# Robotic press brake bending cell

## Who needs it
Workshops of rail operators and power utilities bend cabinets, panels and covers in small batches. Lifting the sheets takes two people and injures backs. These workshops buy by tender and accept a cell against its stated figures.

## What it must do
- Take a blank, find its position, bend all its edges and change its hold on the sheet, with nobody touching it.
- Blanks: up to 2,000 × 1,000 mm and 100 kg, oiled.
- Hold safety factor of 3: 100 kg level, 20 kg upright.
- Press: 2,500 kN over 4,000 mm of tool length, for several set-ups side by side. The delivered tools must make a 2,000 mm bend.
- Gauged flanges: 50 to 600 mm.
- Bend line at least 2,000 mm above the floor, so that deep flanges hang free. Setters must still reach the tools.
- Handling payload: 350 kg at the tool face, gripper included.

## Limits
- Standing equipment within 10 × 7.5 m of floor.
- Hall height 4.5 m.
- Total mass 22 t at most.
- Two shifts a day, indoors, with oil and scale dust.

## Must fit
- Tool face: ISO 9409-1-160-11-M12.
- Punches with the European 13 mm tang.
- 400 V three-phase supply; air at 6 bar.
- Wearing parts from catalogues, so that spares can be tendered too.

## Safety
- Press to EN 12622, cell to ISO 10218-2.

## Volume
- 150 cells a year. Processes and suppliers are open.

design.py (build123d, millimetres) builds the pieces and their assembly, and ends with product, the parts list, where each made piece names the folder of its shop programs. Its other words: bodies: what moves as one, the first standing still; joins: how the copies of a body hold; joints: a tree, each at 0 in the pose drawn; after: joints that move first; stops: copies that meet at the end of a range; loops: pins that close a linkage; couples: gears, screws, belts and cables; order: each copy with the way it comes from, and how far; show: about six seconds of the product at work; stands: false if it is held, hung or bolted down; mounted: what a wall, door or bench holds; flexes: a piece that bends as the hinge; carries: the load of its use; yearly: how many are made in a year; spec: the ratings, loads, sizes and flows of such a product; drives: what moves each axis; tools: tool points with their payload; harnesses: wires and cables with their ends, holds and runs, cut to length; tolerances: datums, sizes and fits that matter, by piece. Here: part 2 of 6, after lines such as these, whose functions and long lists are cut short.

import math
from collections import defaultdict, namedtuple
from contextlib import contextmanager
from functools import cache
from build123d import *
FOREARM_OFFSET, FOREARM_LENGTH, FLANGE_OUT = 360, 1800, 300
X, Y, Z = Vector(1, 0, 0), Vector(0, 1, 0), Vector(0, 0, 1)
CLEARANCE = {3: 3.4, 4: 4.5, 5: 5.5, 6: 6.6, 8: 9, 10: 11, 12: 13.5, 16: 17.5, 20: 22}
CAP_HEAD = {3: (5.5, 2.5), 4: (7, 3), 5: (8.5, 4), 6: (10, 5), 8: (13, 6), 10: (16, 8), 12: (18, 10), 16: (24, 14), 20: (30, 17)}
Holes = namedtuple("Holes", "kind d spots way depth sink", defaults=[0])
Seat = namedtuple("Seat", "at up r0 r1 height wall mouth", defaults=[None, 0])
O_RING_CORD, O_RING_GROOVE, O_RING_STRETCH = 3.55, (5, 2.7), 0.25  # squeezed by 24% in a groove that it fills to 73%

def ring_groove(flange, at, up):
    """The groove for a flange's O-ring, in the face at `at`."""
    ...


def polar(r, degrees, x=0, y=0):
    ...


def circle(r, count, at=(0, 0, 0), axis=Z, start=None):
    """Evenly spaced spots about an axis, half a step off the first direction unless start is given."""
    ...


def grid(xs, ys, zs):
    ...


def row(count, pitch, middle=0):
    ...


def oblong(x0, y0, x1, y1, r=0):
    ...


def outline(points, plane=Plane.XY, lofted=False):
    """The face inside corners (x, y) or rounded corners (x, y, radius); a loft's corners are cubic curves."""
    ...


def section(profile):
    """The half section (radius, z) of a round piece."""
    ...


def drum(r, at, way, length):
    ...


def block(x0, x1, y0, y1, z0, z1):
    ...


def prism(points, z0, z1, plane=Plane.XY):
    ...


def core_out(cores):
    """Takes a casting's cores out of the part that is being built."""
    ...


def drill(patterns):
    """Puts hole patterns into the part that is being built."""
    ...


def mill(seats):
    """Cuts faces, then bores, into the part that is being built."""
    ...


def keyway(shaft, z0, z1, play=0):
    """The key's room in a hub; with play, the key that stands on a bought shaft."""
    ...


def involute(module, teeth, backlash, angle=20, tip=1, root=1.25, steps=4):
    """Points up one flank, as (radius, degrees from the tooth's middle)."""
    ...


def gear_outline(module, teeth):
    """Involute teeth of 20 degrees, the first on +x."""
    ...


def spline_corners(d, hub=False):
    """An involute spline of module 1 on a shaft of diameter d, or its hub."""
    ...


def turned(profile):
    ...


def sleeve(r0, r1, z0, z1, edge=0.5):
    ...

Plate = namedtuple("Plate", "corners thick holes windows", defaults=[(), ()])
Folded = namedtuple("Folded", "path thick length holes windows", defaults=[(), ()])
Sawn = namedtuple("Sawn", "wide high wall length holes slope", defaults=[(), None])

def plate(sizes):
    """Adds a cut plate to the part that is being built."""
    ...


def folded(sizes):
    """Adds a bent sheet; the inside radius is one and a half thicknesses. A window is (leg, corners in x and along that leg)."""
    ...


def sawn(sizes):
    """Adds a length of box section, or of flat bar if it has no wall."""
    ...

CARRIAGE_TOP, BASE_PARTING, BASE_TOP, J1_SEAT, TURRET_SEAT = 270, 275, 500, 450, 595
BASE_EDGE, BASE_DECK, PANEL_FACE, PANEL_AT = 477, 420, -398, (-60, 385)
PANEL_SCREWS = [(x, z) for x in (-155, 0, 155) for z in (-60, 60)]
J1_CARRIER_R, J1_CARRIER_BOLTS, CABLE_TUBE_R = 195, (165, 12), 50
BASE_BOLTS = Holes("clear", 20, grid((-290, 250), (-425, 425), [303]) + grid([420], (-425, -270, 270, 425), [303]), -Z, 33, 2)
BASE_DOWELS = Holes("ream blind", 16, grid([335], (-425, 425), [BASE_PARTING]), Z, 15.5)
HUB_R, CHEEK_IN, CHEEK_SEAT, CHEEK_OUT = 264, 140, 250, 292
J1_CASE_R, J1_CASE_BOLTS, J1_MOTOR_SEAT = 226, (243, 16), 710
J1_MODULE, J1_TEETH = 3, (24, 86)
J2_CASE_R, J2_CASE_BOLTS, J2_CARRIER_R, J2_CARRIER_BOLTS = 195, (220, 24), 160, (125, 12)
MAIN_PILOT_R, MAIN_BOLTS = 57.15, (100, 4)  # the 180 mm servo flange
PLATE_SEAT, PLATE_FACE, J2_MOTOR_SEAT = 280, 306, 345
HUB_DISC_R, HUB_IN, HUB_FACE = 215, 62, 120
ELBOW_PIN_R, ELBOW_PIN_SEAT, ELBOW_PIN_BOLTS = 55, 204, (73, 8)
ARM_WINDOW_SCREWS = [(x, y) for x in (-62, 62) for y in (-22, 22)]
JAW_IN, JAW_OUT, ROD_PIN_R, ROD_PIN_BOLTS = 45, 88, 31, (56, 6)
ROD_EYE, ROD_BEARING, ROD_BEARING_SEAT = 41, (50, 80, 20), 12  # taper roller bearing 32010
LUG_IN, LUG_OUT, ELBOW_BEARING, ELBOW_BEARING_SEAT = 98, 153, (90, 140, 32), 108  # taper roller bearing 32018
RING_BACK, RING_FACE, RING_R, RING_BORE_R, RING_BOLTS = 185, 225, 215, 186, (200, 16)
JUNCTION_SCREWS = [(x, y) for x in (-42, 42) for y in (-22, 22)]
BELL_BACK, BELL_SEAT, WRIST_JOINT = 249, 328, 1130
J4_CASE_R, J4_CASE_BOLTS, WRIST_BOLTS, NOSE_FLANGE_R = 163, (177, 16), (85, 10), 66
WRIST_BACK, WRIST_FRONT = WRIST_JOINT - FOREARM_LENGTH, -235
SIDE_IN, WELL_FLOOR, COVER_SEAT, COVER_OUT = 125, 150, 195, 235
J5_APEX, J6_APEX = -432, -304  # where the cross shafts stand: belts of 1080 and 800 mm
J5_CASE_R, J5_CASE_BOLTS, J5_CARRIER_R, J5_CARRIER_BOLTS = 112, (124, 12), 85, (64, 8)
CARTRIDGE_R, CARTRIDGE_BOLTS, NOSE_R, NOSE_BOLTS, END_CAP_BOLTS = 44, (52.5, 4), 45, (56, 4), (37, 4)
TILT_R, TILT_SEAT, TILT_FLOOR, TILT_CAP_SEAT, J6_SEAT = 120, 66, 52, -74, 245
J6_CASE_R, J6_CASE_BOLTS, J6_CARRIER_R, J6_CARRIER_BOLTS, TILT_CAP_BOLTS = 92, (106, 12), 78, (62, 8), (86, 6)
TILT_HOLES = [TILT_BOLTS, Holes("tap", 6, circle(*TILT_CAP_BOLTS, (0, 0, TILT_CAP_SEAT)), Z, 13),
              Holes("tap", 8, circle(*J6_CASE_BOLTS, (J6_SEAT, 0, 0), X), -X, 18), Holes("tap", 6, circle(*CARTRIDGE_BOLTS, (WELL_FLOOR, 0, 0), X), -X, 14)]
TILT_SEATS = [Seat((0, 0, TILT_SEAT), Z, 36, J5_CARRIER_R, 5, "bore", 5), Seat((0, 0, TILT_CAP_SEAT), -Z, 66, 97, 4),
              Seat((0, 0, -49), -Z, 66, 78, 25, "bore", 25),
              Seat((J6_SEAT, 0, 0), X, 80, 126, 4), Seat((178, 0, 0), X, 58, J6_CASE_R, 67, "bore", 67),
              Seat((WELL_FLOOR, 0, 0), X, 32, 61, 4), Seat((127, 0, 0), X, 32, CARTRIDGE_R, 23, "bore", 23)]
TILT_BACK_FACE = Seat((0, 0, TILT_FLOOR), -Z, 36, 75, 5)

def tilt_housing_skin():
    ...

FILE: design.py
@cache
def tilt_housing_cores():
    with BuildPart() as room:
        revolve(outline([(-102, 0), (-102, 102, 102), (128, 102, 10), (128, 0)]), Axis.X)
        add(block(-110, 130, -110, 110, -50, TILT_FLOOR - 3), mode=Mode.INTERSECT)
        revolve(outline([(120, 0), (120, 40), (WELL_FLOOR + 4, 40), (WELL_FLOOR + 4, 64), (181, 64), (181, 88), (J6_SEAT + 4, 88), (J6_SEAT + 4, 128), (285, 128), (285, 0)]), Axis.X)
        add([drum(74, (0, 0, -40), -Z, 60), drum(46, (0, 0, 30), Z, 46)])
        revolve(section([(0, TILT_CAP_SEAT - 4), (100, TILT_CAP_SEAT - 4), (165, -130), (0, -130)]), Axis.Z)
    return [room.part, Solid.revolve(section([(0, TILT_SEAT + 5), (164, TILT_SEAT + 5, 12), (164, 140), (0, 140)]), 360, Axis.Z).moved(Rot(0, 0, 180))]


@cache
def make_tilt_housing():
    with BuildPart() as part:
        add(tilt_housing_skin())
        core_out(tilt_housing_cores())
        mill([*TILT_SEATS, TILT_BACK_FACE])
        drill(TILT_HOLES)
    return part.part


# ---------------------------------------------------------------- J4 gear case (z: along J4, from the elbow)
MOTOR_PLATE_BACK, GEAR_CASE_BACK, GEAR_CASE_FLANGE, J4_SEAT = 160, 180, 245, 273
J4_CARRIER_R, J4_CARRIER_BOLTS = 135, (108, 8)
MOTOR_PLATE_SCREWS = [polar(174, s * a) for a in (25, 118, 145) for s in (1, -1)]
MOTOR_PLATE_DOWELS = [polar(174, 52), polar(174, -131)]
GEAR_CASE = [(163, GEAR_CASE_BACK - 4), (189, GEAR_CASE_BACK - 4), (190, RING_FACE - 4), (RING_R + 0.5, RING_FACE - 4), (RING_R, GEAR_CASE_FLANGE, 2), (187, GEAR_CASE_FLANGE),
             (186, J4_SEAT + 4, 5), (58, J4_SEAT + 4), (58.6, 249), (161.5, 249, 4)]
GEAR_CASE_BOLTS = Holes("clear", 10, circle(*RING_BOLTS, (0, 0, RING_FACE + 10)), -Z, 10, 10)
GEAR_CASE_HOLES = [GEAR_CASE_BOLTS, Holes("tap through", 16, circle(*J4_CARRIER_BOLTS, (0, 0, J4_SEAT)), -Z, 24),
                   Holes("tap", 8, [Vector(x, y, GEAR_CASE_BACK) for x, y in MOTOR_PLATE_SCREWS], Z, 18),
                   Holes("ream blind", 8, [Vector(x, y, GEAR_CASE_BACK) for x, y in MOTOR_PLATE_DOWELS], Z, 14.5)]
GEAR_CASE_FIXTURE = Holes("drill", 9, circle(80, 4, (0, 0, J4_SEAT + 4), start=0), -Z, 28)  # the fixture's screws; the reducer's carrier closes them
GEAR_CASE_SEATS = [Seat((0, 0, GEAR_CASE_BACK), -Z, 156, 196, 4), Seat((0, 0, RING_FACE), -Z, RING_BORE_R - 0.03, 222, 45),
                   Seat((0, 0, J4_SEAT), Z, 50, J4_CARRIER_R, 4, "bore", 4)]


@cache
def gear_case_skin():
    with BuildPart() as part:
        revolve(section(GEAR_CASE), Axis.Z)
    return part.part


@cache
def make_gear_case():
    with BuildPart() as part:
        add(gear_case_skin())
        mill(GEAR_CASE_SEATS)
        drill([*GEAR_CASE_HOLES, GEAR_CASE_FIXTURE])
    return part.part


# ---------------------------------------------------------------- gears
# Gears and reducers run in grease. The wrist motor plate and the wrist's caps are bedded in liquid gasket
WRIST_MODULE, J4_TEETH, TUBE_TEETH = 2.5, (24, 64), (36, 52)
WRIST_CENTRES = WRIST_MODULE * sum(J4_TEETH) / 2
WRIST_MOTORS = {"J4": 180, "J5": 75, "J6": -75}  # degrees round J4's axis, from the top
WRIST_PILOT_R, WRIST_MOTOR_BOLTS = 55, (72.5, 4)
RACK_MODULE, RACK_TEETH, PINION_TEETH = 4, 320, 25
OUTER_TUBE, INNER_TUBE, GUIDE_TUBE = (40, 4, 204, 1340), (30, 4, 167, 1560), (20, 1.5, 150, 1575)  # diameter, wall, from, to
SPLINE_LENGTH, SPLINE_END, RUN_OUT = 42, 58, (12, 2.3)
K5, M6, HUB_PRESS = 0.004, 0.006, 0.02  # what the radius of a bearing seat and of a locating pin stands over size, and a keyed hub's under
# A turned blank with its teeth from z = 0 to the face width. It is splined, or keyed and shrunk on at 150 C, or on a motor keyed, slid on and locked by set screws at z = locked.
Gear = namedtuple("Gear", "module teeth face shaft hub splined locked", defaults=[(), False, 0])
J1_PINION = Gear(J1_MODULE, J1_TEETH[0], 40, 35, [(25.5, 40), (25.5, 62, 0.5)], locked=52)
J1_WHEEL = Gear(J1_MODULE, J1_TEETH[1], 34, 130)
J4_PINION = Gear(WRIST_MODULE, J4_TEETH[0], 18, 22, [(19, 18), (19, 59, 0.5)], locked=45)
J4_WHEEL = Gear(WRIST_MODULE, J4_TEETH[1], 18, 100)
TUBE_PINION = Gear(WRIST_MODULE, TUBE_TEETH[0], 16, 22, [(19, 16), (19, 34, 0.5)], locked=25)
J5_WHEEL = Gear(WRIST_MODULE, TUBE_TEETH[1], 16, OUTER_TUBE[0], [(28, 16), (28, 22), (25 + K5, 22), (25 + K5, 38, 0.5)], True)
J6_WHEEL = Gear(WRIST_MODULE, TUBE_TEETH[1], 16, INNER_TUBE[0], [(23, 16), (23, 20), (20 + K5, 20), (20 + K5, 35, 0.5)], True)
TRACK_PINION = Gear(RACK_MODULE, PINION_TEETH, 42, 40)


def gear_blank(gear):
    tip, bore = gear.module * (gear.teeth + 2) / 2, gear.shaft / 2 - (2.05 if gear.splined else -0.01 if gear.locked else HUB_PRESS)
    return [(bore, 0, 0.5), (tip, 0, 0.5), (tip, gear.face, 0.5), *gear.hub, (bore, gear.hub[-1][1] if gear.hub else gear.face, 0.5)]


def hub_holes(gear):
    return [Holes("tap through", 6, [way * (gear.shaft / 2 + 8) + Z * gear.locked], -way, 8) for way in (Y, -X) if gear.locked]


def spur(gear):
    """Adds a spur gear to the part that is being built."""
    length = gear_blank(gear)[-1][1]
    revolve(turned(gear_blank(gear)), Axis.Z)
    teeth = gear_outline(gear.module, gear.teeth).moved(Pos(0, 0, -1))
    extrude(teeth, length + 2, dir=Z, clean=False, mode=Mode.INTERSECT)
    add(prism(spline_corners(gear.shaft, hub=True), -1, length + 1) if gear.splined else keyway(gear.shaft, -1, length + 1), clean=False, mode=Mode.SUBTRACT)
    if gear.locked:
        drill(hub_holes(gear))


def tube(d, wall, start, end):
    extrude(Face(Wire.make_circle(d / 2), [Wire.make_circle(d / 2 - wall)]), end - start)


def spline_blank(d, wall):
    r, neck, behind = d / 2, d / 2 - RUN_OUT[1], SPLINE_LENGTH + RUN_OUT[0]
    return [(r - wall, 0, 0.3), (r, 0, 0.5), (r, SPLINE_LENGTH), (neck, SPLINE_LENGTH), (neck, behind), (r, behind), (r, SPLINE_END, 0.5), (r - wall, SPLINE_END)]


def spline_end(d, wall):
    """Adds the stub that is welded to a drive tube's motor end, with room for the hob behind its spline."""
    revolve(turned(spline_blank(d, wall)), Axis.Z)
    add(drum(d, (0, 0, -1), Z, SPLINE_LENGTH + 2) - prism(spline_corners(d), -2, SPLINE_LENGTH + 3), clean=False, mode=Mode.SUBTRACT)


@cache
def make_j1_pinion():
    with BuildPart() as part:
        spur(J1_PINION)
    return part.part


@cache
def make_j1_wheel():
    with BuildPart() as part:
        spur(J1_WHEEL)
    return part.part


@cache
def make_j4_pinion():
    with BuildPart() as part:
        spur(J4_PINION)
    return part.part


@cache
def make_j4_wheel():
    with BuildPart() as part:
        spur(J4_WHEEL)
    return part.part


@cache
def make_tube_pinion():
    with BuildPart() as part:
        spur(TUBE_PINION)
    return part.part


@cache
def make_j5_wheel():
    with BuildPart() as part:
        spur(J5_WHEEL)
    return part.part


@cache
def make_j6_wheel():
    with BuildPart() as part:
        spur(J6_WHEEL)
    return part.part


@cache
def make_track_pinion():
    with BuildPart() as part:
        spur(TRACK_PINION)
    return part.part


@cache
def make_outer_spline_end():
    with BuildPart() as part:
        spline_end(*OUTER_TUBE[:2])
    return part.part


@cache
def make_inner_spline_end():
    with BuildPart() as part:
        spline_end(*INNER_TUBE[:2])
    return part.part


MITRE_MODULE, MITRE_TEETH, MITRE_FACE, MITRE_BACK, MITRE_SET_SCREW = 3, 26, 14, 70, 58
DOG_POINT, BOND_GAP = (5.5, 4), 0.025  # an M8 set screw's dog (ISO 4028); the film of retaining compound in a bonded seat
TUBE_ENDS = {OUTER_TUBE: (J5_APEX, 58), INNER_TUBE: (J6_APEX, 14)}  # its mitre gear's apex, and the length that is ground for its bearing


def dog_holes(sizes):
    d, wall, start, _ = sizes
    z = FOREARM_LENGTH + TUBE_ENDS[sizes][0] - MITRE_SET_SCREW - start - SPLINE_END
    return [Holes("drill", DOG_POINT[0], [way * d / 2 + Z * z], -way, wall) for way in (X, Y)]


def drive_tube(sizes):
    """Adds a drive tube with its bearing seat and the holes for its mitre gear's set screws."""
    d, wall, start, end = sizes
    r, length = d / 2, end - start - SPLINE_END
    seat = length - TUBE_ENDS[sizes][1]
    revolve(section([(r - wall, 0), (r, 0), (r, seat), (r - BOND_GAP, seat), (r - BOND_GAP, length), (r - wall, length)]), Axis.Z)
    drill(dog_holes(sizes))


@cache
def make_outer_drive_tube():
    with BuildPart() as part:
        drive_tube(OUTER_TUBE)
    return part.part


@cache
def make_inner_drive_tube():
    with BuildPart() as part:
        drive_tube(INNER_TUBE)
    return part.part


@cache
def make_guide_tube():
    with BuildPart() as part:
        tube(*GUIDE_TUBE)
    return part.part


@cache
def make_mitre_gear(bore):
    """A stock mitre gear with its apex at the origin and its hub toward +z."""
    pitch, m, lean = MITRE_MODULE * MITRE_TEETH / 2, MITRE_MODULE, math.sqrt(0.5)
    toe, hub = 1 - MITRE_FACE * lean / pitch, bore / 2 + 10
    heel = lambda out, scale=1: ((pitch + out * lean) * scale, (pitch - out * lean) * scale)
    virtual = MITRE_TEETH / lean
    flank = [polar(r, 180 / virtual - a) for r, a in involute(m, virtual, 0.25, tip=1.3, steps=2)[1:]]
    corners = [(x - pitch / lean - (0.25 * m if k == 0 else 0), y) for k, (x, y) in enumerate(flank)]
    corners += [(x, -y) for x, y in corners[::-1]]
    gap = Solid.make_loft([Wire.make_polygon([(heel(x, s)[0], y * s, heel(x, s)[1]) for x, y in corners]) for s in (toe - 0.06, 1.06)], True)
    with BuildPart() as part:
        revolve(section([(bore / 2, heel(-1.6 * m, toe)[1]), heel(-1.6 * m, toe), heel(m, toe), heel(m), heel(-3 * m), (hub, heel(-3 * m)[1]), (hub, MITRE_BACK - 2),
                         (bore / 2 + 3, MITRE_BACK - 2), (bore / 2 + 3, MITRE_BACK), (bore / 2, MITRE_BACK)]), Axis.Z)
        add([gap.rotate(Axis.Z, 360 * (k + 0.5) / MITRE_TEETH) for k in range(MITRE_TEETH)], clean=False, mode=Mode.SUBTRACT)
        if bore == CROSS_SHAFT_D:
            add(keyway(bore, 20, MITRE_BACK + 1), clean=False, mode=Mode.SUBTRACT)
        drill(mitre_holes(bore))
    return part.part


def mitre_holes(bore):
    return [Holes("tap through", 8, [way * (bore / 2 + 10) + Z * MITRE_SET_SCREW], -way, 10) for way in ([Y] if bore == CROSS_SHAFT_D else [X, Y])]


# ---------------------------------------------------------------- turned and milled pieces of the arm
CROSS_SHAFT_D, SHAFT_TOE, J5_BELT_AT, J6_BELT_AT, PULLEY_WIDE, BELT_WIDE = 20, 32, 164, 196, 28, 25
BELT_PITCH, PULLEY_TEETH, GROOVE_WIDE, GROOVE_DEEP = 8, (24, 30), 5, 3.4  # HTD 8M
KEY_LENGTH, KEY_DEEP, MITRE_KEY, J5_INPUT_D = 20, 3.5, 51, 45
CABLE_TUBE = [(45, BASE_DECK), (CABLE_TUBE_R + 0.03, BASE_DECK, 1), (CABLE_TUBE_R + 0.03, J1_SEAT), (CABLE_TUBE_R, J1_SEAT + 1), (CABLE_TUBE_R, 714, 1), (45, 714)]
SHIM = 1  # between a pin's shoulder and its bearing; picked from 0.5 to 1.5 at assembly to set the preload
ROD_PIN = [(0, ROD_BEARING_SEAT), (25 + K5, ROD_BEARING_SEAT, 1), (25 + K5, 32 + SHIM), (ROD_PIN_R - 0.02, 32 + SHIM, 1), (ROD_PIN_R - 0.02, JAW_OUT), (70, JAW_OUT, 0.5), (70, JAW_OUT + 14, 2), (0, JAW_OUT + 14)]
ROD_PIN_SCREWS = Holes("clear", 8, circle(*ROD_PIN_BOLTS, (0, 0, JAW_OUT + 6)), -Z, 6, 8)
ELBOW_PIN = [(0, ELBOW_BEARING_SEAT), (45 + K5, ELBOW_BEARING_SEAT, 1), (45 + K5, 140 + SHIM), (ELBOW_PIN_R - 0.02, 140 + SHIM, 1), (ELBOW_PIN_R - 0.02, ELBOW_PIN_SEAT), (88, ELBOW_PIN_SEAT, 0.5),
             (88, ELBOW_PIN_SEAT + 18, 2), (0, ELBOW_PIN_SEAT + 18)]
ELBOW_PIN_SCREWS = Holes("clear", 8, circle(*ELBOW_PIN_BOLTS, (0, 0, ELBOW_PIN_SEAT + 10)), -Z, 10, 8)
ROD_PIN_JACKS = Holes("tap through", 8, circle(ROD_PIN_BOLTS[0], 2, (0, 0, JAW_OUT + 14), start=0), -Z, 14)  # screws in these draw the pin
ELBOW_PIN_JACKS = Holes("tap through", 8, circle(ELBOW_PIN_BOLTS[0], 2, (0, 0, ELBOW_PIN_SEAT + 18), start=0), -Z, 18)
NOSE_FLANGE = J5_APEX - WRIST_BACK  # z runs back from the bevels' apex
NOSE = [(34, MITRE_BACK, 0.5), (NOSE_R - 0.02, MITRE_BACK, 1), (NOSE_R - 0.02, NOSE_FLANGE), (NOSE_FLANGE_R - 0.02, NOSE_FLANGE, 0.5), (NOSE_FLANGE_R - 0.02, NOSE_FLANGE + 10, 1),
        (30, NOSE_FLANGE + 10), (30, MITRE_BACK + 15), (34, MITRE_BACK + 15)]
NOSE_SCREWS = Holes("clear", 6, circle(*NOSE_BOLTS, (0, 0, NOSE_FLANGE + 10)), -Z, 10)
CARTRIDGE = [(21, MITRE_BACK, 0.5), (CARTRIDGE_R - 0.02, MITRE_BACK, 1), (CARTRIDGE_R - 0.02, WELL_FLOOR), (60, WELL_FLOOR, 0.5), (60, WELL_FLOOR + 11, 0.5), (21, WELL_FLOOR + 11, 0.5),
             (21, WELL_FLOOR - 1), (18, WELL_FLOOR - 1), (18, MITRE_BACK + 12), (21, MITRE_BACK + 12)]
CARTRIDGE_SCREWS = Holes("clear", 6, circle(*CARTRIDGE_BOLTS, (0, 0, WELL_FLOOR + 5)), -Z, 5, 6)
END_CAP = [(10.08, -4, 0.5), (23, -4), (23, -5), (27.48, -5, 0.5), (27.48, 0), (45, 0, 0.5), (45, 10, 1), (10.08, 10, 0.5)]
END_CAP_SCREWS = Holes("clear", 6, circle(*END_CAP_BOLTS, (0, 0, 10)), -Z, 10)
TILT_CAP = [(0, -8), (77.95, -8, 1), (77.95, 0), (94, 0, 0.5), (94, 5, 1), (78, 5), (70, 20), (45, 28), (0, 28)]
TILT_CAP_SCREWS = Holes("clear", 6, circle(*TILT_CAP_BOLTS, (0, 0, 5)), -Z, 5)
J6_FACE, TOOL_PILOT_R, TOOL_BOLT_R = 275, 50, 80  # ISO 9409-1-160-11-M12
TOOL_FLANGE = [(20, J6_FACE), (J6_CARRIER_R, J6_FACE), (J6_CARRIER_R, J6_FACE - 3, 0.5), (100, J6_FACE - 3, 1), (100, FLANGE_OUT, 1), (TOOL_PILOT_R, FLANGE_OUT, 0.5),
               (TOOL_PILOT_R, FLANGE_OUT - 8), (20, FLANGE_OUT - 8)]
TOOL_SPOTS = circle(TOOL_BOLT_R, 12, (0, 0, FLANGE_OUT), start=0)
TOOL_FLANGE_SCREWS = Holes("clear", 10, circle(*J6_CARRIER_BOLTS, (0, 0, FLANGE_OUT - 11)), -Z, 14, 11)
TOOL_FLANGE_HOLES = [TOOL_FLANGE_SCREWS, Holes("tap", 12, TOOL_SPOTS[1:], -Z, 15), Holes("ream", 12, TOOL_SPOTS[:1], -Z, 14)]
MOTOR_PLATE_BOLTS = Holes("clear", 8, [Vector(x, y, 0) for x, y in MOTOR_PLATE_SCREWS], Z, 20)
MOTOR_PLATE_CLAMP = Holes("tap", 8, [Vector(120, 100, 0)], Z, 12)
MOTOR_PLATE_PLUGS = Holes("tap through", 8, grid([125], (-75, -25), [0]), Z, 20)  # grease inlet and outlet
MOTOR_PLATE_GROOVES = [ring_groove("Wrist servo", polar(WRIST_CENTRES, a), -Z) for a in WRIST_MOTORS.values()]
MOTOR_PLATE_HOLES = [MOTOR_PLATE_BOLTS, MOTOR_PLATE_CLAMP, MOTOR_PLATE_PLUGS, Holes("ream blind", 8, [Vector(x, y, 20) for x, y in MOTOR_PLATE_DOWELS], -Z, 14), Holes("drill", 22, [Vector()], Z, 20),
                     Holes("tap through", 8, [p for a in WRIST_MOTORS.values() for p in circle(*WRIST_MOTOR_BOLTS, polar(WRIST_CENTRES, a))], Z, 20)]
MOTOR_PLATE_SEATS = [Seat((0, 0, 5), Z, 0, 34, 15, "bore", 15), Seat((0, 0, 4), Z, 0, 29, 1),
                     *(Seat((*polar(WRIST_CENTRES, a), -0.5), Z, 46, WRIST_PILOT_R, 20.5, "bore") for a in WRIST_MOTORS.values())]
MOTOR_PLATE_R = RING_BORE_R - 1


def pulley_r(teeth):
    return round(teeth * BELT_PITCH / math.tau - 0.69, 2)


def pulley_blank(teeth, bore):
    r = pulley_r(teeth)
    return [(bore / 2 - HUB_PRESS, 0, 0.5), (r + 4, 0), (r + 4, 2), (r, 2), (r, PULLEY_WIDE, 0.5), (bore / 2 - HUB_PRESS, PULLEY_WIDE, 0.5)]


def pulley(teeth, bore):
    """Adds a toothed pulley with one flange."""
    revolve(turned(pulley_blank(teeth, bore)), Axis.Z)
    root = pulley_r(teeth) - GROOVE_DEEP
    groove = prism([(root, -GROOVE_WIDE / 2, GROOVE_WIDE / 2), (root + 6, -GROOVE_WIDE / 2), (root + 6, GROOVE_WIDE / 2), (root, GROOVE_WIDE / 2, GROOVE_WIDE / 2)], 2, PULLEY_WIDE + 1)
    add([groove.rotate(Axis.Z, 360 * k / teeth) for k in range(teeth)], mode=Mode.SUBTRACT)
    add(keyway(bore, -1, PULLEY_WIDE + 1), mode=Mode.SUBTRACT)


def shaft_profile(belt_at):
    return sleeve(0, CROSS_SHAFT_D / 2 + K5, SHAFT_TOE, belt_at + PULLEY_WIDE)


def shaft_keys(belt_at):
    return MITRE_KEY, belt_at + PULLEY_WIDE / 2


def key_outline(z=0):
    return oblong(-3, z - KEY_LENGTH / 2, 3, z + KEY_LENGTH / 2, 3)


def cross_shaft(belt_at):
    """Adds a shaft with a keyseat at each end."""
    revolve(turned(shaft_profile(belt_at)), Axis.Z)
    for z in shaft_keys(belt_at):
        extrude(outline(key_outline(z), Plane.YZ.offset(CROSS_SHAFT_D / 2 - KEY_DEEP)), 5, mode=Mode.SUBTRACT)


@cache
def make_cable_tube():
    with BuildPart() as part:
        revolve(turned(CABLE_TUBE), Axis.Z)
    return part.part


@cache
def make_rod_pin():
    with BuildPart() as part:
        revolve(turned(ROD_PIN), Axis.Z)
        drill([ROD_PIN_SCREWS, ROD_PIN_JACKS])
    return part.part


@cache
def make_elbow_pin():
    with BuildPart() as part:
        revolve(turned(ELBOW_PIN), Axis.Z)
        drill([ELBOW_PIN_SCREWS, ELBOW_PIN_JACKS])
    return part.part


@cache
def make_bearing_carrier():
    with BuildPart() as part:
        revolve(turned(NOSE), Axis.Z)
        drill([NOSE_SCREWS])
    return part.part


@cache
def make_bearing_cartridge():
    with BuildPart() as part:
        revolve(turned(CARTRIDGE), Axis.Z)
        drill([CARTRIDGE_SCREWS])
    return part.part


@cache
def make_wrist_end_cap():
    with BuildPart() as part:
        revolve(turned(END_CAP), Axis.Z)
        drill([END_CAP_SCREWS])
    return part.part


@cache
def make_tilt_cap():
    with BuildPart() as part:
        revolve(turned(TILT_CAP), Axis.Z)
        drill([TILT_CAP_SCREWS])
    return part.part


@cache
def make_tool_flange():
    with BuildPart() as part:
        revolve(turned(TOOL_FLANGE), Axis.Z)
        drill(TOOL_FLANGE_HOLES)
    return part.part


@cache
def make_small_pulley():
    with BuildPart() as part:
        pulley(PULLEY_TEETH[0], CROSS_SHAFT_D)
    return part.part


@cache
def make_large_pulley():
    with BuildPart() as part:
        pulley(PULLEY_TEETH[1], J5_INPUT_D)
    return part.part


@cache
def make_short_cross_shaft():
    with BuildPart() as part:
        cross_shaft(J5_BELT_AT)
    return part.part


@cache
def make_long_cross_shaft():
    with BuildPart() as part:
        cross_shaft(J6_BELT_AT)
    return part.part


@cache
def make_parallel_key():
    with BuildPart() as part:
        extrude(outline(key_outline(), Plane.YZ.offset(CROSS_SHAFT_D / 2 - KEY_DEEP)), 6)
    return part.part


@cache
def make_wrist_motor_plate():
    with BuildPart() as part:
        with BuildSketch():
            Circle(MOTOR_PLATE_R)
            with Locations([polar(WRIST_CENTRES, a) for a in WRIST_MOTORS.values()]):
                Circle(WRIST_PILOT_R, mode=Mode.SUBTRACT)
        extrude(amount=GEAR_CASE_BACK - MOTOR_PLATE_BACK)
        mill(MOTOR_PLATE_SEATS[:2] + MOTOR_PLATE_GROOVES)
        drill(MOTOR_PLATE_HOLES)
    return part.part


CLAMP_REACH, POST_CLAMP = 84, 165
CABLE_CLAMPS = {"Trunk clamp": (27, CLAMP_REACH, 13), "Arm clamp": (20, CLAMP_REACH, 10), "Fork clamp": (20, 150, 10), "Dress clamp": (39, 45, 10), "Wrist clamp": (31, 45, 10),
                "Tray clamp": (38, 37, 10), "Shoe clamp": (38, 95.5, 13), "Hose clamp": (28, 140, 10), "Line clamp": (11, 45, 10)}  # bore, reach, stud
CABLE_POST = Folded([(-142, 3), (-CLAMP_REACH - 3, 3), (-CLAMP_REACH - 3, 185)], 6, 60,
                    [Holes("clear", 8, grid((10, 50), [-125], [6]), -Z, 6), Holes("clear", 8, grid([30], [-CLAMP_REACH], [POST_CLAMP]), -Y, 6)])
PANEL_THICK, BOARD_AT, BOARD_SIZE, BOARD_STAND = 4, (-85, 0), (100, 76), 10
POWER_SOCKET, SIGNAL_SOCKET, IO_SOCKET, AIR_SOCKET = (60, -18), (-10, 22), (60, 32), (122, 22)
BOARD_SCREWS = [(x, y) for x in (-45, 45) for y in (-33, 33)]
PANEL_BOLTS = Holes("clear", 6, [Vector(x, y, PANEL_THICK) for x, y in PANEL_SCREWS], -Z, PANEL_THICK)
POWER_SOCKET_SCREWS = [(x, y) for x in (-65, 65) for y in (-16, 16)]  # size 24B housing
CONNECTOR_PANEL = Plate(oblong(-168, -72, 168, 72, 8), PANEL_THICK,
                        [PANEL_BOLTS, *(Holes("drill", d, [Vector(*at, PANEL_THICK)], -Z, PANEL_THICK) for d, at in ((20.4, SIGNAL_SOCKET), (16.4, IO_SOCKET), (16.4, AIR_SOCKET))),
                         Holes("tap through", 3, [Vector(BOARD_AT[0] + x, y, PANEL_THICK) for x, y in BOARD_SCREWS], -Z, PANEL_THICK),
                         Holes("tap through", 4, [Vector(POWER_SOCKET[0] + x, POWER_SOCKET[1] + y, PANEL_THICK) for x, y in POWER_SOCKET_SCREWS], -Z, PANEL_THICK)],
                        [oblong(POWER_SOCKET[0] - 56, POWER_SOCKET[1] - 18, POWER_SOCKET[0] + 56, POWER_SOCKET[1] + 18, 2)])
BOARD_BOLTS = Holes("drill", 3.2, [Vector(x, y, 1.6) for x, y in BOARD_SCREWS], -Z, 1.6)
CELL_HOLDER = (-44, 12)  # its plus pin; the pegs' holes are those of a Keystone 2460 for an AA cell
HOLDER_PEGS = Holes("drill", 2.64, [Vector(CELL_HOLDER) + Vector(x, y, 1.6) for x, y in ((2.75, 6), (49.23, -6))], -Z, 1.6)


@cache
def make_cable_post():
    with BuildPart() as part:
        folded(CABLE_POST)
    return part.part


@cache
def make_connector_panel():
    with BuildPart() as part:
        plate(CONNECTOR_PANEL)
    return part.part


@cache
def make_encoder_board():
    with BuildPart() as part:
        plate(Plate(oblong(-BOARD_SIZE[0] / 2, -BOARD_SIZE[1] / 2, BOARD_SIZE[0] / 2, BOARD_SIZE[1] / 2), 1.6, [BOARD_BOLTS, HOLDER_PEGS]))
    return part.part


# ---------------------------------------------------------------- gripper (z: along J6, from the wrist centre)
UNION_END, NECK_END, BAR, CUP_FACE = 355, 450, 40, 680
NECK = [(30, UNION_END, 0.5), (100, UNION_END, 1), (100, UNION_END + 13, 1), (55, UNION_END + 13), (55, NECK_END, 1), (30, NECK_END, 0.5)]
NECK_SCREWS = Holes("clear", 12, circle(TOOL_BOLT_R, 6, (0, 0, UNION_END + 13)), -Z, 13)
NECK_HOLES = [NECK_SCREWS, Holes("tap", 10, circle(42, 6, (0, 0, NECK_END)), -Z, 22)]
LONG_BARS, CROSS_BARS, CUPS, PLATE_BOLTS = (-150, 150), row(3, 310), row(4, 186), (-90, 90)
EJECTOR_SCREWS = [(x, 0) for x in (-62, 62)]
EJECTORS = (-108, 108)
GRIPPER_NECK_BOLTS = Holes("clear", 10, circle(42, 6, (0, 0, 12)), -Z, 12)
GRIPPER_BAR_BOLTS = Holes("clear", 8, grid(PLATE_BOLTS, LONG_BARS, [0]), Z, 12)
GRIPPER_PLATE = Plate(oblong(-110, -170, 110, 170, 16), 12, [GRIPPER_NECK_BOLTS, GRIPPER_BAR_BOLTS, Holes("drill", 60, [Vector(0, 0, 12)], -Z, 12),
                                                            Holes("drill", 18, grid([0], LONG_BARS, [12]), -Z, 12),
                                                            Holes("tap through", 6, [Vector(x, at, 0) for x, _ in EJECTOR_SCREWS for at in EJECTORS], Z, 12)])
LONG_BAR = Sawn(30, BAR, 0, 760, [Holes("clear", 8, grid([0], [BAR / 2], [380 + x for x in (*CROSS_BARS, *PLATE_BOLTS)]), -Y, BAR)])
CROSS_BAR = Sawn(30, BAR, 0, 620, [Holes("clear", 8, grid([0], [BAR / 2], [310 + y for y in LONG_BARS]), -Y, BAR),
                                    Holes("drill", 16.5, grid([0], [BAR / 2], [310 + y for y in CUPS]), -Y, BAR)])


@cache
def make_gripper_neck():
    with BuildPart() as part:
        revolve(turned(NECK), Axis.Z)
        drill(NECK_HOLES)
    return part.part


@cache
def make_gripper_plate():
    with BuildPart() as part:
        plate(GRIPPER_PLATE)
    return part.part


@cache
def make_gripper_long_bar():
    with BuildPart() as part:
        sawn(LONG_BAR)
    return part.part


@cache
def make_gripper_cross_bar():
    with BuildPart() as part:
        sawn(CROSS_BAR)
    return part.part


# ---------------------------------------------------------------- servos (flange on z = 0, shaft toward -z)
Servo = namedtuple("Servo", "frame pilot bolts screw flange body length cap shaft reach")
MAIN_SERVO = Servo(180, MAIN_PILOT_R, MAIN_BOLTS, 12, 18, 250, 300, 66, 35, 79)
WRIST_SERVO = Servo(130, WRIST_PILOT_R, WRIST_MOTOR_BOLTS, 8, 12, 195, 230, 45, 22, 58)
# Each socket: mouth, the way out, radius.
SERVO_SOCKETS = {MAIN_SERVO: [((0, -112, 220), -Y, 13), ((0, -84, 276), -Y, 8)], WRIST_SERVO: [((14, -79, 130), Z, 10), ((-14, -77, 145), Z, 8)]}


def servo_bolts(servo):
    return Holes("clear", servo.screw, circle(*servo.bolts, (0, 0, servo.flange)), -Z, servo.flange)


@cache
def make_servo_stator(servo):
    half, cut = servo.frame / 2, servo.frame * 0.31
    octagon = lambda h: [(s * a, t * b, 4) for s, t, pair in ((1, 1, 0), (-1, 1, 1), (-1, -1, 0), (1, -1, 1)) for a, b in [(h, h - cut), (h - cut, h)][::1 - 2 * pair]]
    with BuildPart() as part:
        extrude(outline(oblong(-half, -half, half, half, 14)), servo.flange)
        extrude(outline(octagon(half - 2)), servo.body)
        add([prism(octagon(half - 0.5), z, z + 0.2 * servo.body) for z in (servo.flange, 0.78 * servo.body)])
        revolve(section([(0, -3), (servo.pilot - 0.02, -3), (servo.pilot - 0.02, servo.body - 1), (servo.cap, servo.body - 1), (servo.cap, servo.length, 8), (0, servo.length)]), Axis.Z)
        for mouth, out, r in SERVO_SOCKETS[servo]:
            add(drum(r, mouth, -out, 30))
            if out == Z:
                add(block(mouth[0] - r - 1, mouth[0] + r + 1, mouth[1] - r - 1, 3 - half, mouth[2] - 42, mouth[2] - 16))
        add(drum(servo.shaft / 2 + 0.05, (0, 0, -4), Z, 0.2 * servo.body + 4), mode=Mode.SUBTRACT)
        add(drum(0.3 * servo.frame + 0.6, (0, 0, 0.15 * servo.body - 0.3), Z, 0.6 * servo.body + 0.6), mode=Mode.SUBTRACT)
        drill([servo_bolts(servo)])
    return part.part


@cache
def make_servo_rotor(servo):
    r, iron = servo.shaft / 2, 0.3 * servo.frame
    with BuildPart() as part:
        revolve(turned([(0, -servo.reach), (r, -servo.reach, 1), (r, 0.15 * servo.body), (iron, 0.15 * servo.body), (iron, 0.75 * servo.body), (0, 0.75 * servo.body)]), Axis.Z)
        add(keyway(servo.shaft, 3 - servo.reach, -0.4 * servo.reach, 0.3))
    return part.part


# ---------------------------------------------------------------- cycloidal reducers: case, output carrier and input, teeth
Unit = namedtuple("Unit", "profile holes key", defaults=[(), None])  # key: shaft, from, to, whether it stands on the part
J2_CARRIER_SCREWS = Holes("clear", 20, circle(*J2_CARRIER_BOLTS, (0, 0, HUB_FACE + 130)), -Z, 130, 34)
J1_CASE_SCREWS = Holes("clear", 16, circle(*J1_CASE_BOLTS, (0, 0, TURRET_SEAT - 34)), Z, 34)
J4_CARRIER_SCREWS = Holes("clear", 16, circle(*J4_CARRIER_BOLTS, (0, 0, J4_SEAT + 68)), -Z, 68, 22)
J5_CASE_SCREWS = Holes("clear", 10, circle(*J5_CASE_BOLTS, (0, 0, SIDE_IN - 22)), Z, 22)
J6_CASE_SCREWS = Holes("clear", 8, circle(*J6_CASE_BOLTS, (0, 0, J6_SEAT + 16)), -Z, 16, 9)
TORQUE_PIN_R = 112


def flanged(inside, outside, z0, z1, rim, f0, f1):
    return [(inside + 0.05, z0), (outside - 0.02, z0, 1), (outside - 0.02, f0), (rim, f0, 1), (rim, f1, 1), (outside - 0.02, f1), (outside - 0.02, z1, 1), (inside + 0.05, z1)]


def raced(profile, r, z):
    """A case with the groove for the main bearings' shoulder, which holds a carrier in its case."""
    return [*profile, (r + 0.05, z + 10.05), (r + 6, z + 10.05), (r + 6, z - 10.05), (r + 0.05, z - 10.05)]


def capped(profile, bore, z):
    """A hollow reducer's case with the end plate that seals on its centre gear."""
    r, top = profile[-1]
    return [*profile[:-1], (r + 8, top), (r + 8, z + 3), (bore + 0.5, z + 3), (bore + 0.5, z), (r, z)]


def carrier(inside, r, z0, z1, z):
    return [(inside, z0), (r - 0.02, z0, 1), (r - 0.02, z - 10), (r + 5.5, z - 10), (r + 5.5, z + 10), (r - 0.02, z + 10), (r - 0.02, z1, 1), (inside, z1),
            (inside, z + 5.05), (inside + 4, z + 5.05), (inside + 4, z - 5.05), (inside, z - 5.05)]


def collar(r, z):
    return [(r, z - 5), (r + 3.5, z - 5), (r + 3.5, z + 5), (r, z + 5)]


UNITS = {
    "J1 reducer case": Unit(raced(capped(flanged(J1_CARRIER_R, J1_CASE_R, J1_SEAT + 12, 616, 260, TURRET_SEAT - 34, TURRET_SEAT), 65, 620.5), J1_CARRIER_R, 540), [J1_CASE_SCREWS]),
    "J1 reducer carrier": Unit(carrier(65.05, J1_CARRIER_R, J1_SEAT, 620, 540), [Holes("tap", 16, circle(*J1_CARRIER_BOLTS, (0, 0, J1_SEAT)), Z, 36)]),
    "J1 reducer centre gear": Unit([(52, 500), (65, 500), *collar(65, 540), (65, 624), (72, 624), (72, 634), (65, 634), (65, 668, 1), (52, 668)], key=(130, 636, 666, True)),
    "Shoulder reducer case": Unit(raced(flanged(J2_CARRIER_R, J2_CASE_R, HUB_FACE + 10, PLATE_SEAT + 6, 240, CHEEK_SEAT, PLATE_SEAT), J2_CARRIER_R, 205),
                                  [Holes("clear", 12, circle(*J2_CASE_BOLTS, (0, 0, PLATE_SEAT)), -Z, 30)]),
    "Shoulder reducer carrier": Unit(carrier(30.05, J2_CARRIER_R, HUB_FACE, HUB_FACE + 164, 205), [J2_CARRIER_SCREWS]),
    "Shoulder reducer input gear": Unit([(0, 126), (30, 126), *collar(30, 205), (30, 318, 1), (17.5, 318, 1), (17.5, 264), (0, 264)], key=(35, 264, 319, False)),
    "J4 reducer case": Unit(raced(capped(flanged(J4_CARRIER_R, J4_CASE_R, J4_SEAT + 8, 361, 190, 300, BELL_SEAT), 35, 363.5), J4_CARRIER_R, 320),
                            [Holes("tap through", 10, circle(*J4_CASE_BOLTS, (0, 0, BELL_SEAT)), -Z, 28), Holes("drill", 28, circle(*J4_CARRIER_BOLTS, (0, 0, 366.5)), -Z, 3)]),
    "J4 reducer carrier": Unit(carrier(35.05, J4_CARRIER_R, J4_SEAT, J4_SEAT + 90, 320), [J4_CARRIER_SCREWS]),
    "J4 reducer centre gear": Unit([(40, 226, 0.5), (50, 226, 1), (50, 245), (55, 245), (55, 255), (35, 255), *collar(35, 320), (35, 367), (23, 367), (23, 244), (36, 244), (36, 242), (40, 242)],
                                   key=(100, 228, 244, True)),
    "J5 reducer case": Unit(raced(flanged(J5_CARRIER_R, J5_CASE_R, TILT_SEAT + 8, 156, 135, SIDE_IN - 22, SIDE_IN), J5_CARRIER_R, 120), [J5_CASE_SCREWS]),
    "J5 reducer carrier": Unit([(21, TILT_SEAT, 0.5), *carrier(22.55, J5_CARRIER_R, TILT_SEAT, 156, 120)[1:], (22.55, 88), (18, 88), (18, MITRE_BACK + 12), (21, MITRE_BACK + 12)],
                               [Holes("tap", 12, circle(*J5_CARRIER_BOLTS, (0, 0, TILT_SEAT)), Z, 26)]),
    "J5 reducer input gear": Unit([(12, 92), (22.5, 92), *collar(22.5, 120), (22.5, 192, 0.5), (18.5, 192, 0.3), (18.5, 183), (16, 183), (16, 181), (12, 181)], key=(45, 166, 182, True)),
    "J6 reducer case": Unit(raced([*flanged(J6_CARRIER_R, J6_CASE_R, 180, 270, TILT_R, J6_SEAT, 270)[:5], (J6_CARRIER_R + 0.05, 270)], J6_CARRIER_R, 222),
                            [J6_CASE_SCREWS, Holes("ream", 10, [Vector(-TORQUE_PIN_R, 0, 270)], -Z, 19)]),
    "J6 reducer carrier": Unit(carrier(17.05, J6_CARRIER_R, 182, J6_FACE, 222), [Holes("tap", 10, circle(*J6_CARRIER_BOLTS, (0, 0, J6_FACE)), -Z, 22)]),
    "J6 reducer input gear": Unit([(10, J5_BELT_AT, 0.5), (17, J5_BELT_AT), *collar(17, 222), (17, 270), (0, 270), (0, 194), (10, 194)], key=(20, J5_BELT_AT - 1, 194, False)),
    "Rotary union rotor": Unit([(30, FLANGE_OUT - 6), (TOOL_PILOT_R - 0.02, FLANGE_OUT - 6, 0.5), (TOOL_PILOT_R - 0.02, FLANGE_OUT), (98, FLANGE_OUT), *collar(98, 320), (98, UNION_END), (30, UNION_END)],
                               [Holes("clear", 12, circle(TOOL_BOLT_R, 6, (0, 0, UNION_END)), -Z, 55), Holes("ream", 12, TOOL_SPOTS[:1], Z, 12)]),
    "Rotary union stator": Unit([(98.05, 304), (132, 304, 2), (132, 336, 2), (98.05, 336), (98.05, 325.05), (102, 325.05), (102, 314.95), (98.05, 314.95)],
                                [Holes("ream", 10, [Vector(-TORQUE_PIN_R, 0, 304)], Z, 32)]),
}

CASE_GROOVES = {f"{flange} case": ring_groove(flange, Z * z, up) for flange, z, up in (("J1 reducer", TURRET_SEAT, Z), ("Shoulder reducer", PLATE_SEAT, Z), ("J6 reducer", J6_SEAT, -Z))}


@cache
def make_unit_part(name):
    profile, holes, key = UNITS[name]
    with BuildPart() as part:
        revolve(turned(profile), Axis.Z)
        if name in CASE_GROOVES:
            mill([CASE_GROOVES[name]])
        if holes:
            drill(holes)
        if key:
            add(keyway(*key[:3], 0.3 * key[3]), mode=Mode.ADD if key[3] else Mode.SUBTRACT)
    return part.part


# ---------------------------------------------------------------- standard parts
TAPERS = {"32010": ROD_BEARING, "32018": ELBOW_BEARING}
BEARINGS = {"6004": (20, 42, 12), "6904": (20, 37, 9), "6006": (30, 55, 13), "6008": (40, 68, 15), "6010": (50, 80, 16), **TAPERS}
RING_PLAY = 0.012  # the mean play round a ball bearing in its H7 seat, which retaining compound fills
LUG_SEAT = 10  # where an earth bolt takes its wire's ring
NUTS = {6: (10, 5.2), 8: (13, 6.8), 16: (24, 8)}


def hexagon(across):
    return [polar(across / math.sqrt(3), 60 * k) for k in range(6)]


@cache
def make_screw(d, length):
    head, key = CAP_HEAD[d]
    with BuildPart() as part:
        revolve(turned([(0, -length), (d / 2, -length, min(0.6, 0.12 * d)), (d / 2, 0), (head / 2, 0), (head / 2, d, d / 10), (0, d)]), Axis.Z)
        extrude(outline(hexagon(key), Plane.XY.offset(0.45 * d)), d, mode=Mode.SUBTRACT)
    return part.part


@cache
def make_set_screw(d, length):
    with BuildPart() as part:
        revolve(turned([(0, -length), (d / 2, -length, 1), (d / 2, 0), (0, 0)]), Axis.Z)
        extrude(outline(hexagon(d / 2)), -d / 2, mode=Mode.SUBTRACT)
    return part.part


@cache
def make_dog_screw():
    with BuildPart() as part:
        revolve(turned([(0, -12), (DOG_POINT[0] / 2 - 0.05, -12, 0.3), (DOG_POINT[0] / 2 - 0.05, DOG_POINT[1] - 12), (4, DOG_POINT[1] - 12, 0.5), (4, 0), (0, 0)]), Axis.Z)
        extrude(outline(hexagon(4)), -4, mode=Mode.SUBTRACT)
    return part.part


@cache
def make_diamond_pin(d, length, free):
    """Its free end is 0.5% under size and relieved to two lands, which take up 1.5% of d each way along x."""
    head = 0.995 * d / 2
    with BuildPart() as part:
        revolve(turned([(0, 0), (d / 2 + M6, 0, d / 10), (d / 2 + M6, length - free), (head, length - free), (head, length, d / 10), (0, length)]), Axis.Z)
        add([prism([(0, s * 0.6 * d), (0.45 * d, 0), (d, 0), (d, s * d), (-d, s * d), (-d, 0), (-0.45 * d, 0)], length - free, length + 1) for s in (1, -1)], mode=Mode.SUBTRACT)
    return part.part


@cache
def make_nut(d):
    with BuildPart() as part:
        extrude(outline(hexagon(NUTS[d][0])), NUTS[d][1])
        Hole(d / 2)
    return part.part


@cache
def make_dowel(d, length):
    with BuildPart() as part:
        revolve(turned(sleeve(0, d / 2, 0, length, d / 10)), Axis.Z)
    return part.part


@cache
def make_ring(bore, outside, wide):
    with BuildPart() as part:
        revolve(section(oblong(bore / 2, 0, outside / 2, wide)), Axis.Z)
    return part.part


@cache
def make_end_cover(outside, wide):
    r, wall = outside / 2, 2
    with BuildPart() as part:
        revolve(section([(0, 0), (r, 0, 1), (r, wide), (r - wall, wide), (r - wall, wall), (0, wall)]), Axis.Z)
    return part.part


@cache
def make_o_ring(bore):
    with BuildPart() as part:
        Torus((bore + O_RING_CORD) / 2, O_RING_CORD / 2)
    return part.part


@cache
def make_inner_ring(code):
    """A bearing's inner ring with its rolling elements."""
    bore, outside, wide = BEARINGS[code]
    r, deep = bore / 2 - 0.002, (outside - bore) / 2
    with BuildPart() as part:
        revolve(turned([(r, 0, 0.5), (r + 0.32 * deep, 0), (r + 0.32 * deep, 0.25 * wide), (r + 0.75 * deep, 0.25 * wide), (r + 0.75 * deep, 0.75 * wide),
                        (r + 0.32 * deep, 0.75 * wide), (r + 0.32 * deep, wide), (r, wide, 0.5)]), Axis.Z)
    return part.part


@cache
def make_outer_ring(code):
    bore, outside, wide = BEARINGS[code]
    r, deep, rim = bore / 2 + 0.03, (outside - bore) / 2, outside / 2 - (0 if code in TAPERS else RING_PLAY)
    with BuildPart() as part:
        revolve(turned([(rim, 0, 0.5), (r + 0.5 * deep, 0), (r + 0.5 * deep, 0.25 * wide - 0.03), (r + 0.75 * deep, 0.25 * wide - 0.03), (r + 0.75 * deep, 0.75 * wide + 0.03),
                        (r + 0.5 * deep, 0.75 * wide + 0.03), (r + 0.5 * deep, wide), (rim, wide, 0.5)]), Axis.Z)
    return part.part


@cache
def make_belt(apex, teeth):
    """A toothed belt's back, from the small pulley at x = apex to the one on J5's axis."""
    def band(out):
        small, large = pulley_r(PULLEY_TEETH[0]) + out, pulley_r(teeth) + out
        a = 90 + math.degrees(math.asin((large - small) / -apex))
        return Wire([Edge.make_three_point_arc(polar(large, -a), (large, 0), polar(large, a)), Edge.make_line(polar(large, a), polar(small, a, apex)),
                     Edge.make_three_point_arc(polar(small, a, apex), (apex - small, 0), polar(small, -a, apex)), Edge.make_line(polar(small, -a, apex), polar(large, -a))])
    with BuildPart() as part:
        extrude(Face(band(2.6), [band(0.02)]), BELT_WIDE, dir=Z)
    return part.part


ECCENTRIC = 8  # turned about its screw, a tensioner presses the belt in by up to 16 mm; it is drawn backed off, with the span straight
TENSIONER_BOLT = Holes("clear", 8, [Vector(-ECCENTRIC, 0, 21)], -Z, 21, 9)


@cache
def make_tensioner_hub():
    with BuildPart() as part:
        revolve(section([(0, 0), (17.5, 0), *collar(17.5, 15), (17.5, 30), (0, 30)]), Axis.Z)
        drill([TENSIONER_BOLT])
    return part.part


@cache
def make_tensioner_roller():
    with BuildPart() as part:
        revolve(section([(17.55, 1), (23.5, 1), (23.5, 29), (17.55, 29), (17.55, 20.05), (21.05, 20.05), (21.05, 9.95), (17.55, 9.95)]), Axis.Z)
    return part.part


@cache
def make_cable_clamp(bore, reach, stud):
    """A rubber-lined clamp on an M8 stud, which goes into z < 0; the cable runs along x."""
    with BuildPart() as part:
        revolve(turned([(0, -stud), (4, -stud, 0.6), (4, 0), (7, 0), (7, reach - bore / 2 - 1), (0, reach - bore / 2 - 1)]), Axis.Z)
        add(drum(bore / 2 + 4, (-10, 0, reach), X, 20))
        add(drum(bore / 2, (-11, 0, reach), X, 22), mode=Mode.SUBTRACT)
    return part.part


@cache
def make_buffer(d, high):
    with BuildPart() as part:
        revolve(section([(0, -15), (5, -15), (5, 0), (d / 2, 0), (d / 2 - 3, high, 5), (0, high)]), Axis.Z)
    return part.part


@cache
def make_profile_damper(belly, ends, high):
    r, end, wall = belly / 2, ends / 2, 10
    with BuildPart() as part:
        with BuildSketch(Plane.XZ):
            with BuildLine():
                Polyline((end - wall, wall), (0, wall), (0, -24), (8, -24), (8, 0), (end, 0))
                ThreePointArc((end, 0), (r, high / 2), (end, high))
                Line((end, high), (end - wall, high))
                ThreePointArc((end - wall, high), (r - 2 * wall, high / 2), (end - wall, wall))
            make_face()
        revolve(axis=Axis.Z)
    return part.part


@cache
def make_screw_plug(head):
    with BuildPart() as part:
        revolve(turned([(0, -14), (10, -14, 1), (10, 0), (head / 2, 0), (head / 2, 8, 2), (0, 8)]), Axis.Z)
        extrude(outline(hexagon(10), Plane.XY.offset(1)), 8, mode=Mode.SUBTRACT)
    return part.part


@cache
def make_earth_bolt():
    with BuildPart() as part:
        revolve(turned([(0, -12), (4, -12, 0.6), (4, 0), (8, 0), (8, LUG_SEAT), (4, LUG_SEAT), (4, LUG_SEAT + 11, 0.6), (0, LUG_SEAT + 11)]), Axis.Z)
        add(prism(hexagon(NUTS[8][0]), LUG_SEAT + 2, LUG_SEAT + 8.5))
    return part.part


@cache
def make_rivet_nut():
    with BuildPart() as part:
        revolve(turned(sleeve(5, 6.52, -17, 0, 0.3)), Axis.Z)
    return part.part


@cache
def make_grommet():
    with BuildPart() as part:
        revolve(section([(5.5, -22), (18, -22), (18, 2.5), (28, 2.5), (26, 10, 4), (5.5, 10)]), Axis.Z)
    return part.part


@cache
def make_standoff():
    with BuildPart() as part:
        extrude(outline(hexagon(5.5)), BOARD_STAND)
        add(drum(1.5, (0, 0, 0), -Z, 3))
        add(drum(1.5, (0, 0, 2), Z, BOARD_STAND), mode=Mode.SUBTRACT)
    return part.part


@cache
def make_panel_socket(d):
    with BuildPart() as part:
        revolve(section([(0, -16), (d / 2, -16), (d / 2, 0), (d / 2 + 4, 0), (d / 2 + 4, 3), (d / 2 + 1, 3), (d / 2 + 1, 18), (0, 18)]), Axis.Z)
    return part.part


@cache
def make_socket_nut(d):
    with BuildPart() as part:
        extrude(outline(hexagon(d + 5)), 4)
        Hole(d / 2)
    return part.part


POWER_SOCKET_BOLTS = Holes("clear", 4, [Vector(x, y, 5) for x, y in POWER_SOCKET_SCREWS], -Z, 5)
JUNCTION_BOLTS = Holes("clear", 6, [Vector(x, y, 6) for x, y in JUNCTION_SCREWS], -Z, 6)
JUNCTION_OUT = Vector(*polar(1, -60))
JUNCTION_GLAND = Vector(0, 0, 146) + JUNCTION_OUT * 72
WINDOW_BOLTS = Holes("clear", 6, [Vector(x, y, 4) for x, y in ARM_WINDOW_SCREWS], -Z, 4)
WINDOW_COVER = Plate(oblong(-76, -38, 76, 38, 24), 4, [WINDOW_BOLTS])
EJECTOR_BOLTS = Holes("clear", 6, [Vector(x, y, 6) for x, y in EJECTOR_SCREWS], -Z, 6)
CUP_SEAT = NECK_END + 12 + 2 * BAR


@cache
def make_window_cover():
    with BuildPart() as part:
        plate(WINDOW_COVER)
    return part.part


@cache
def make_power_socket():
    with BuildPart() as part:
        plate(Plate(oblong(-70, -21.5, 70, 21.5, 4), 5, [POWER_SOCKET_BOLTS]))
        add([prism(oblong(-60, -21, 60, 21, 5), 5, 28), prism(oblong(-55, -17, 55, 17, 3), -16, 0)])
    return part.part


@cache
def make_tail_junction():
    with BuildPart() as part:
        plate(Plate(oblong(-52, -34, 52, 34, 9), 6, [JUNCTION_BOLTS]))
        extrude(outline(oblong(-34, -32, 34, 32, 8)), 176)
        fillet(part.faces().sort_by(Axis.Z)[-1].edges(), 6)
        add([drum(25, JUNCTION_GLAND, -JUNCTION_OUT, 24), drum(21, JUNCTION_GLAND, -JUNCTION_OUT, 60)])
    return part.part


@cache
def make_vacuum_ejector():
    with BuildPart() as part:
        plate(Plate(oblong(-70, -12, 70, 12, 4), 6, [EJECTOR_BOLTS]))
        extrude(outline(oblong(-54, -15, 54, 15, 3)), 46)
    return part.part


@cache
def make_suction_cup():
    """A cup of 110 mm on its sprung stem; the stem's collar bears on z = 0."""
    lip = CUP_FACE - CUP_SEAT
    with BuildPart() as part:
        revolve(section([(2.5, -70), (6, -70), (6, -56), (8, -56), (8, 0), (15, 0), (15, 10), (12, 10), (12, 85), (17, 85), (17, lip - 32), (30, lip - 24), (22, lip - 14),
                         (55, lip), (51, lip), (16, lip - 9), (2.5, lip - 9)]), Axis.Z)
    return part.part


# ---------------------------------------------------------------- track
TRACK_START, TRACK_END, BEAM_Y, BEAM_FOOT, BEAM_TOP, RAIL_SEAT, SEAT_Y, RAIL_Y = -1925, 4035, 570, 20, 140, 170, 550, 585
RAIL_START, RAIL_PITCH, RAIL_HOLES, CARRIAGE_FOOT = -1225, 105, 50, 230  # size 45 profile rail
BLOCKS = (-950, -150, 330)
PINION_AT = (-620, -434)
RACK_PITCH = math.pi * RACK_MODULE
RACK_LINE, RACK_LENGTH = PINION_AT[1] - RACK_MODULE * PINION_TEETH / 2, RACK_TEETH * RACK_PITCH
RACK_START = PINION_AT[0] - 10 * RACK_PITCH
RACK_JOINTS = [k * RACK_LENGTH / 4 for k in (1, 2, 3)]  # four lengths, joined end to end
SLEEPERS = row(6, 1100, 1000)
TIES = [-1215, *row(4, 1250, 1850)]
COVER_LENGTH, COVER_FOOT, TRAY_LENGTH, TRAY_HALF, TRAY_START, TRAY_Y = 2979, 98, 2990, 158, -2050, -872
COVERS = (TRACK_START, TRACK_END - COVER_LENGTH)
COVER_SPOTS, TRAY_SCREWS = row(5, 700, COVER_LENGTH / 2), (-60, 60)


def rail_bolts(count, end):
    return Holes("clear", 12, grid([end + k * RAIL_PITCH for k in range(count)], [0], [21]), -Z, 21, 17)


RAIL_BOLTS = rail_bolts(RAIL_HOLES, RAIL_PITCH / 2)
RACK_BOLTS = Holes("clear", 10, grid(row(32, 10 * RACK_PITCH, RACK_LENGTH / 2), [-21], [40]), -Z, 40)  # the play in these holes sets the backlash
BLOCK_THREADS = Holes("tap", 12, grid((-40, 40), (-50, 50), [60]), -Z, 20)
ANCHORS = Holes("clear", 16, grid([0], (-690, 700), [20]), -Z, 20)
SLEEPER_EARTH = Holes("tap through", 8, [Vector(-60, 705, 20)], -Z, 20)
SLEEPER = Plate(oblong(-90, -1010, 90, 730, 10), 20, [ANCHORS, SLEEPER_EARTH, Holes("tap through", 6, grid([0], [TRAY_Y + y for y in TRAY_SCREWS], [20]), -Z, 20)])
TRACK_BEAM = Sawn(200, 120, 8, TRACK_END - TRACK_START,
                  [Holes("tap through", 6, grid([100], [32], [x0 + x - TRACK_START for x0 in COVERS for x in COVER_SPOTS]), -X, 8)])


def rail_threads(side):
    return Holes("tap through", 12, [Vector(side * (RAIL_Y - SEAT_Y), 15, p.X) for p in RAIL_BOLTS.spots], -Y, 30)


RAIL_BAR = Sawn(140, 30, 0, RAIL_HOLES * RAIL_PITCH, [rail_threads(1)])
RACK_BAR = RAIL_BAR._replace(holes=[rail_threads(-1), Holes("tap through", 10, [Vector(RACK_LINE + p.Y + SEAT_Y, 15, RACK_START + p.X - RAIL_START) for p in RACK_BOLTS.spots], -Y, 30)])
TRACK_TIE = Sawn(100, 80, 5, 2 * BEAM_Y - 200)
TRACK_BUFFER, BUFFER_SPOTS, BUFFER_HIGH, STOP_FACE = (90, 47, 80), (-470, 470), 250, -1255  # belly, ends, length: two buffers stop the carriage from its top speed
END_PLATE = Plate(oblong(-670, BEAM_FOOT, 670, 290, 4), 30, [Holes("tap through", 16, grid(BUFFER_SPOTS, [BUFFER_HIGH], [30]), -Z, 30)])
STOP_PLATE = END_PLATE._replace(corners=oblong(-512, BEAM_TOP, 512, 290, 4))
STOP_GUSSET = Plate([(0, BEAM_TOP), (0, 288), (-30, 288), (-260, BEAM_TOP + 20), (-260, BEAM_TOP)], 20)
DECK_PLATE = Plate(oblong(0, -465, 2500, 465, 4), 3)


def slot(leg, x, along):
    """A slot for an M6 screw, which takes up 3 mm each way along a long sheet."""
    r = CLEARANCE[6] / 2
    return leg, oblong(x - r - 3, along - r, x + r + 3, along + r, r)


RAIL_COVER_BOLTS = Holes("clear", 6, grid(COVER_SPOTS, [672.5], [112]), -Y, 2.5)
RAIL_COVER = Folded([(671.25, COVER_FOOT), (671.25, 294), (515, 294)], 2.5, COVER_LENGTH, [RAIL_COVER_BOLTS._replace(spots=RAIL_COVER_BOLTS.spots[:1])],
                    [slot(0, p.X, p.Z - COVER_FOOT) for p in RAIL_COVER_BOLTS.spots[1:]])
CHAIN_FIXED, CHAIN_BEND, CHAIN_R, CHAIN_HIGH, CHAIN_WIDE, CHAIN_PITCH = 270, -1833, 203, 74, 276, 90
TRAY_SPOTS = [[x - TRAY_START - k * TRAY_LENGTH for x in SLEEPERS[3 * k:3 * k + 3]] for k in (0, 1)]
CHAIN_TRAY = Folded([(-TRAY_HALF, 75), (-TRAY_HALF, 1.25), (TRAY_HALF, 1.25), (TRAY_HALF, 75)], 2.5, TRAY_LENGTH - 1,
                    [Holes("clear", 6, grid([spots[0] for spots in TRAY_SPOTS], TRAY_SCREWS, [2.5]), -Z, 2.5),
                     Holes("clear", 6, grid([CHAIN_FIXED - 20 - TRAY_START], (-105, 105), [2.5]), -Z, 2.5),
                     Holes("clear", 8, [Vector(CHAIN_FIXED + 60 - TRAY_START, 0, 2.5)], -Z, 2.5)],
                    [slot(1, x, TRAY_HALF + y) for spots in TRAY_SPOTS for x in spots[1:] for y in TRAY_SCREWS])
BLOCK_BOLTS = Holes("clear", 12, [Vector(x + p.X, y + p.Y, 24) for x in BLOCKS for y in (-RAIL_Y, RAIL_Y) for p in BLOCK_THREADS.spots], -Z, 24, 16)
GEARBOX_BOLTS = Holes("clear", 10, circle(82.5, 4, (0, 0, 14)), -Z, 14)
GEARBOX_INPUT = (-135, 0, 150)
GEARBOX_THREADS = Holes("tap through", 12, circle(*MAIN_BOLTS, GEARBOX_INPUT, X), X, 25)
ARM_POST_X, ARM_POST_Y, CHAIN_ARM_Z = -440, (-470, -410), 320
CARRIAGE = Plate(oblong(-1150, -650, 480, 650, 20), CARRIAGE_TOP - CARRIAGE_FOOT,
                 [BLOCK_BOLTS, Holes("tap through", 20, [Vector(p.X, p.Y, 40) for p in BASE_BOLTS.spots], -Z, 40), Holes("ream blind", 16, [Vector(p.X, p.Y, 40) for p in BASE_DOWELS.spots], -Z, 30),
                  Holes("tap through", 10, circle(82.5, 4, (*PINION_AT, 40)), -Z, 40), Holes("tap through", 12, grid([ARM_POST_X], ARM_POST_Y, [40]), -Z, 40)],
                 [oblong(-1030, -250, -480, 400, 60), oblong(-220, -300, 260, 300, 80)])
CARRIAGE_FIXTURE = Holes("drill", 9, grid((-1090, -380, 330), (-330, 330), [40]), -Z, 40)  # the fixture's screws
GEARBOX_SEAT = Seat((*PINION_AT, -0.5), Z, 56, 65, 40.5, "bore", 40.5)
CHAIN_ARM_BLOCK = Plate(oblong(-40, -500, 40, -380, 6), CHAIN_ARM_Z - CARRIAGE_TOP, [Holes("clear", 12, grid([0], ARM_POST_Y, [50]), -Z, 50)])
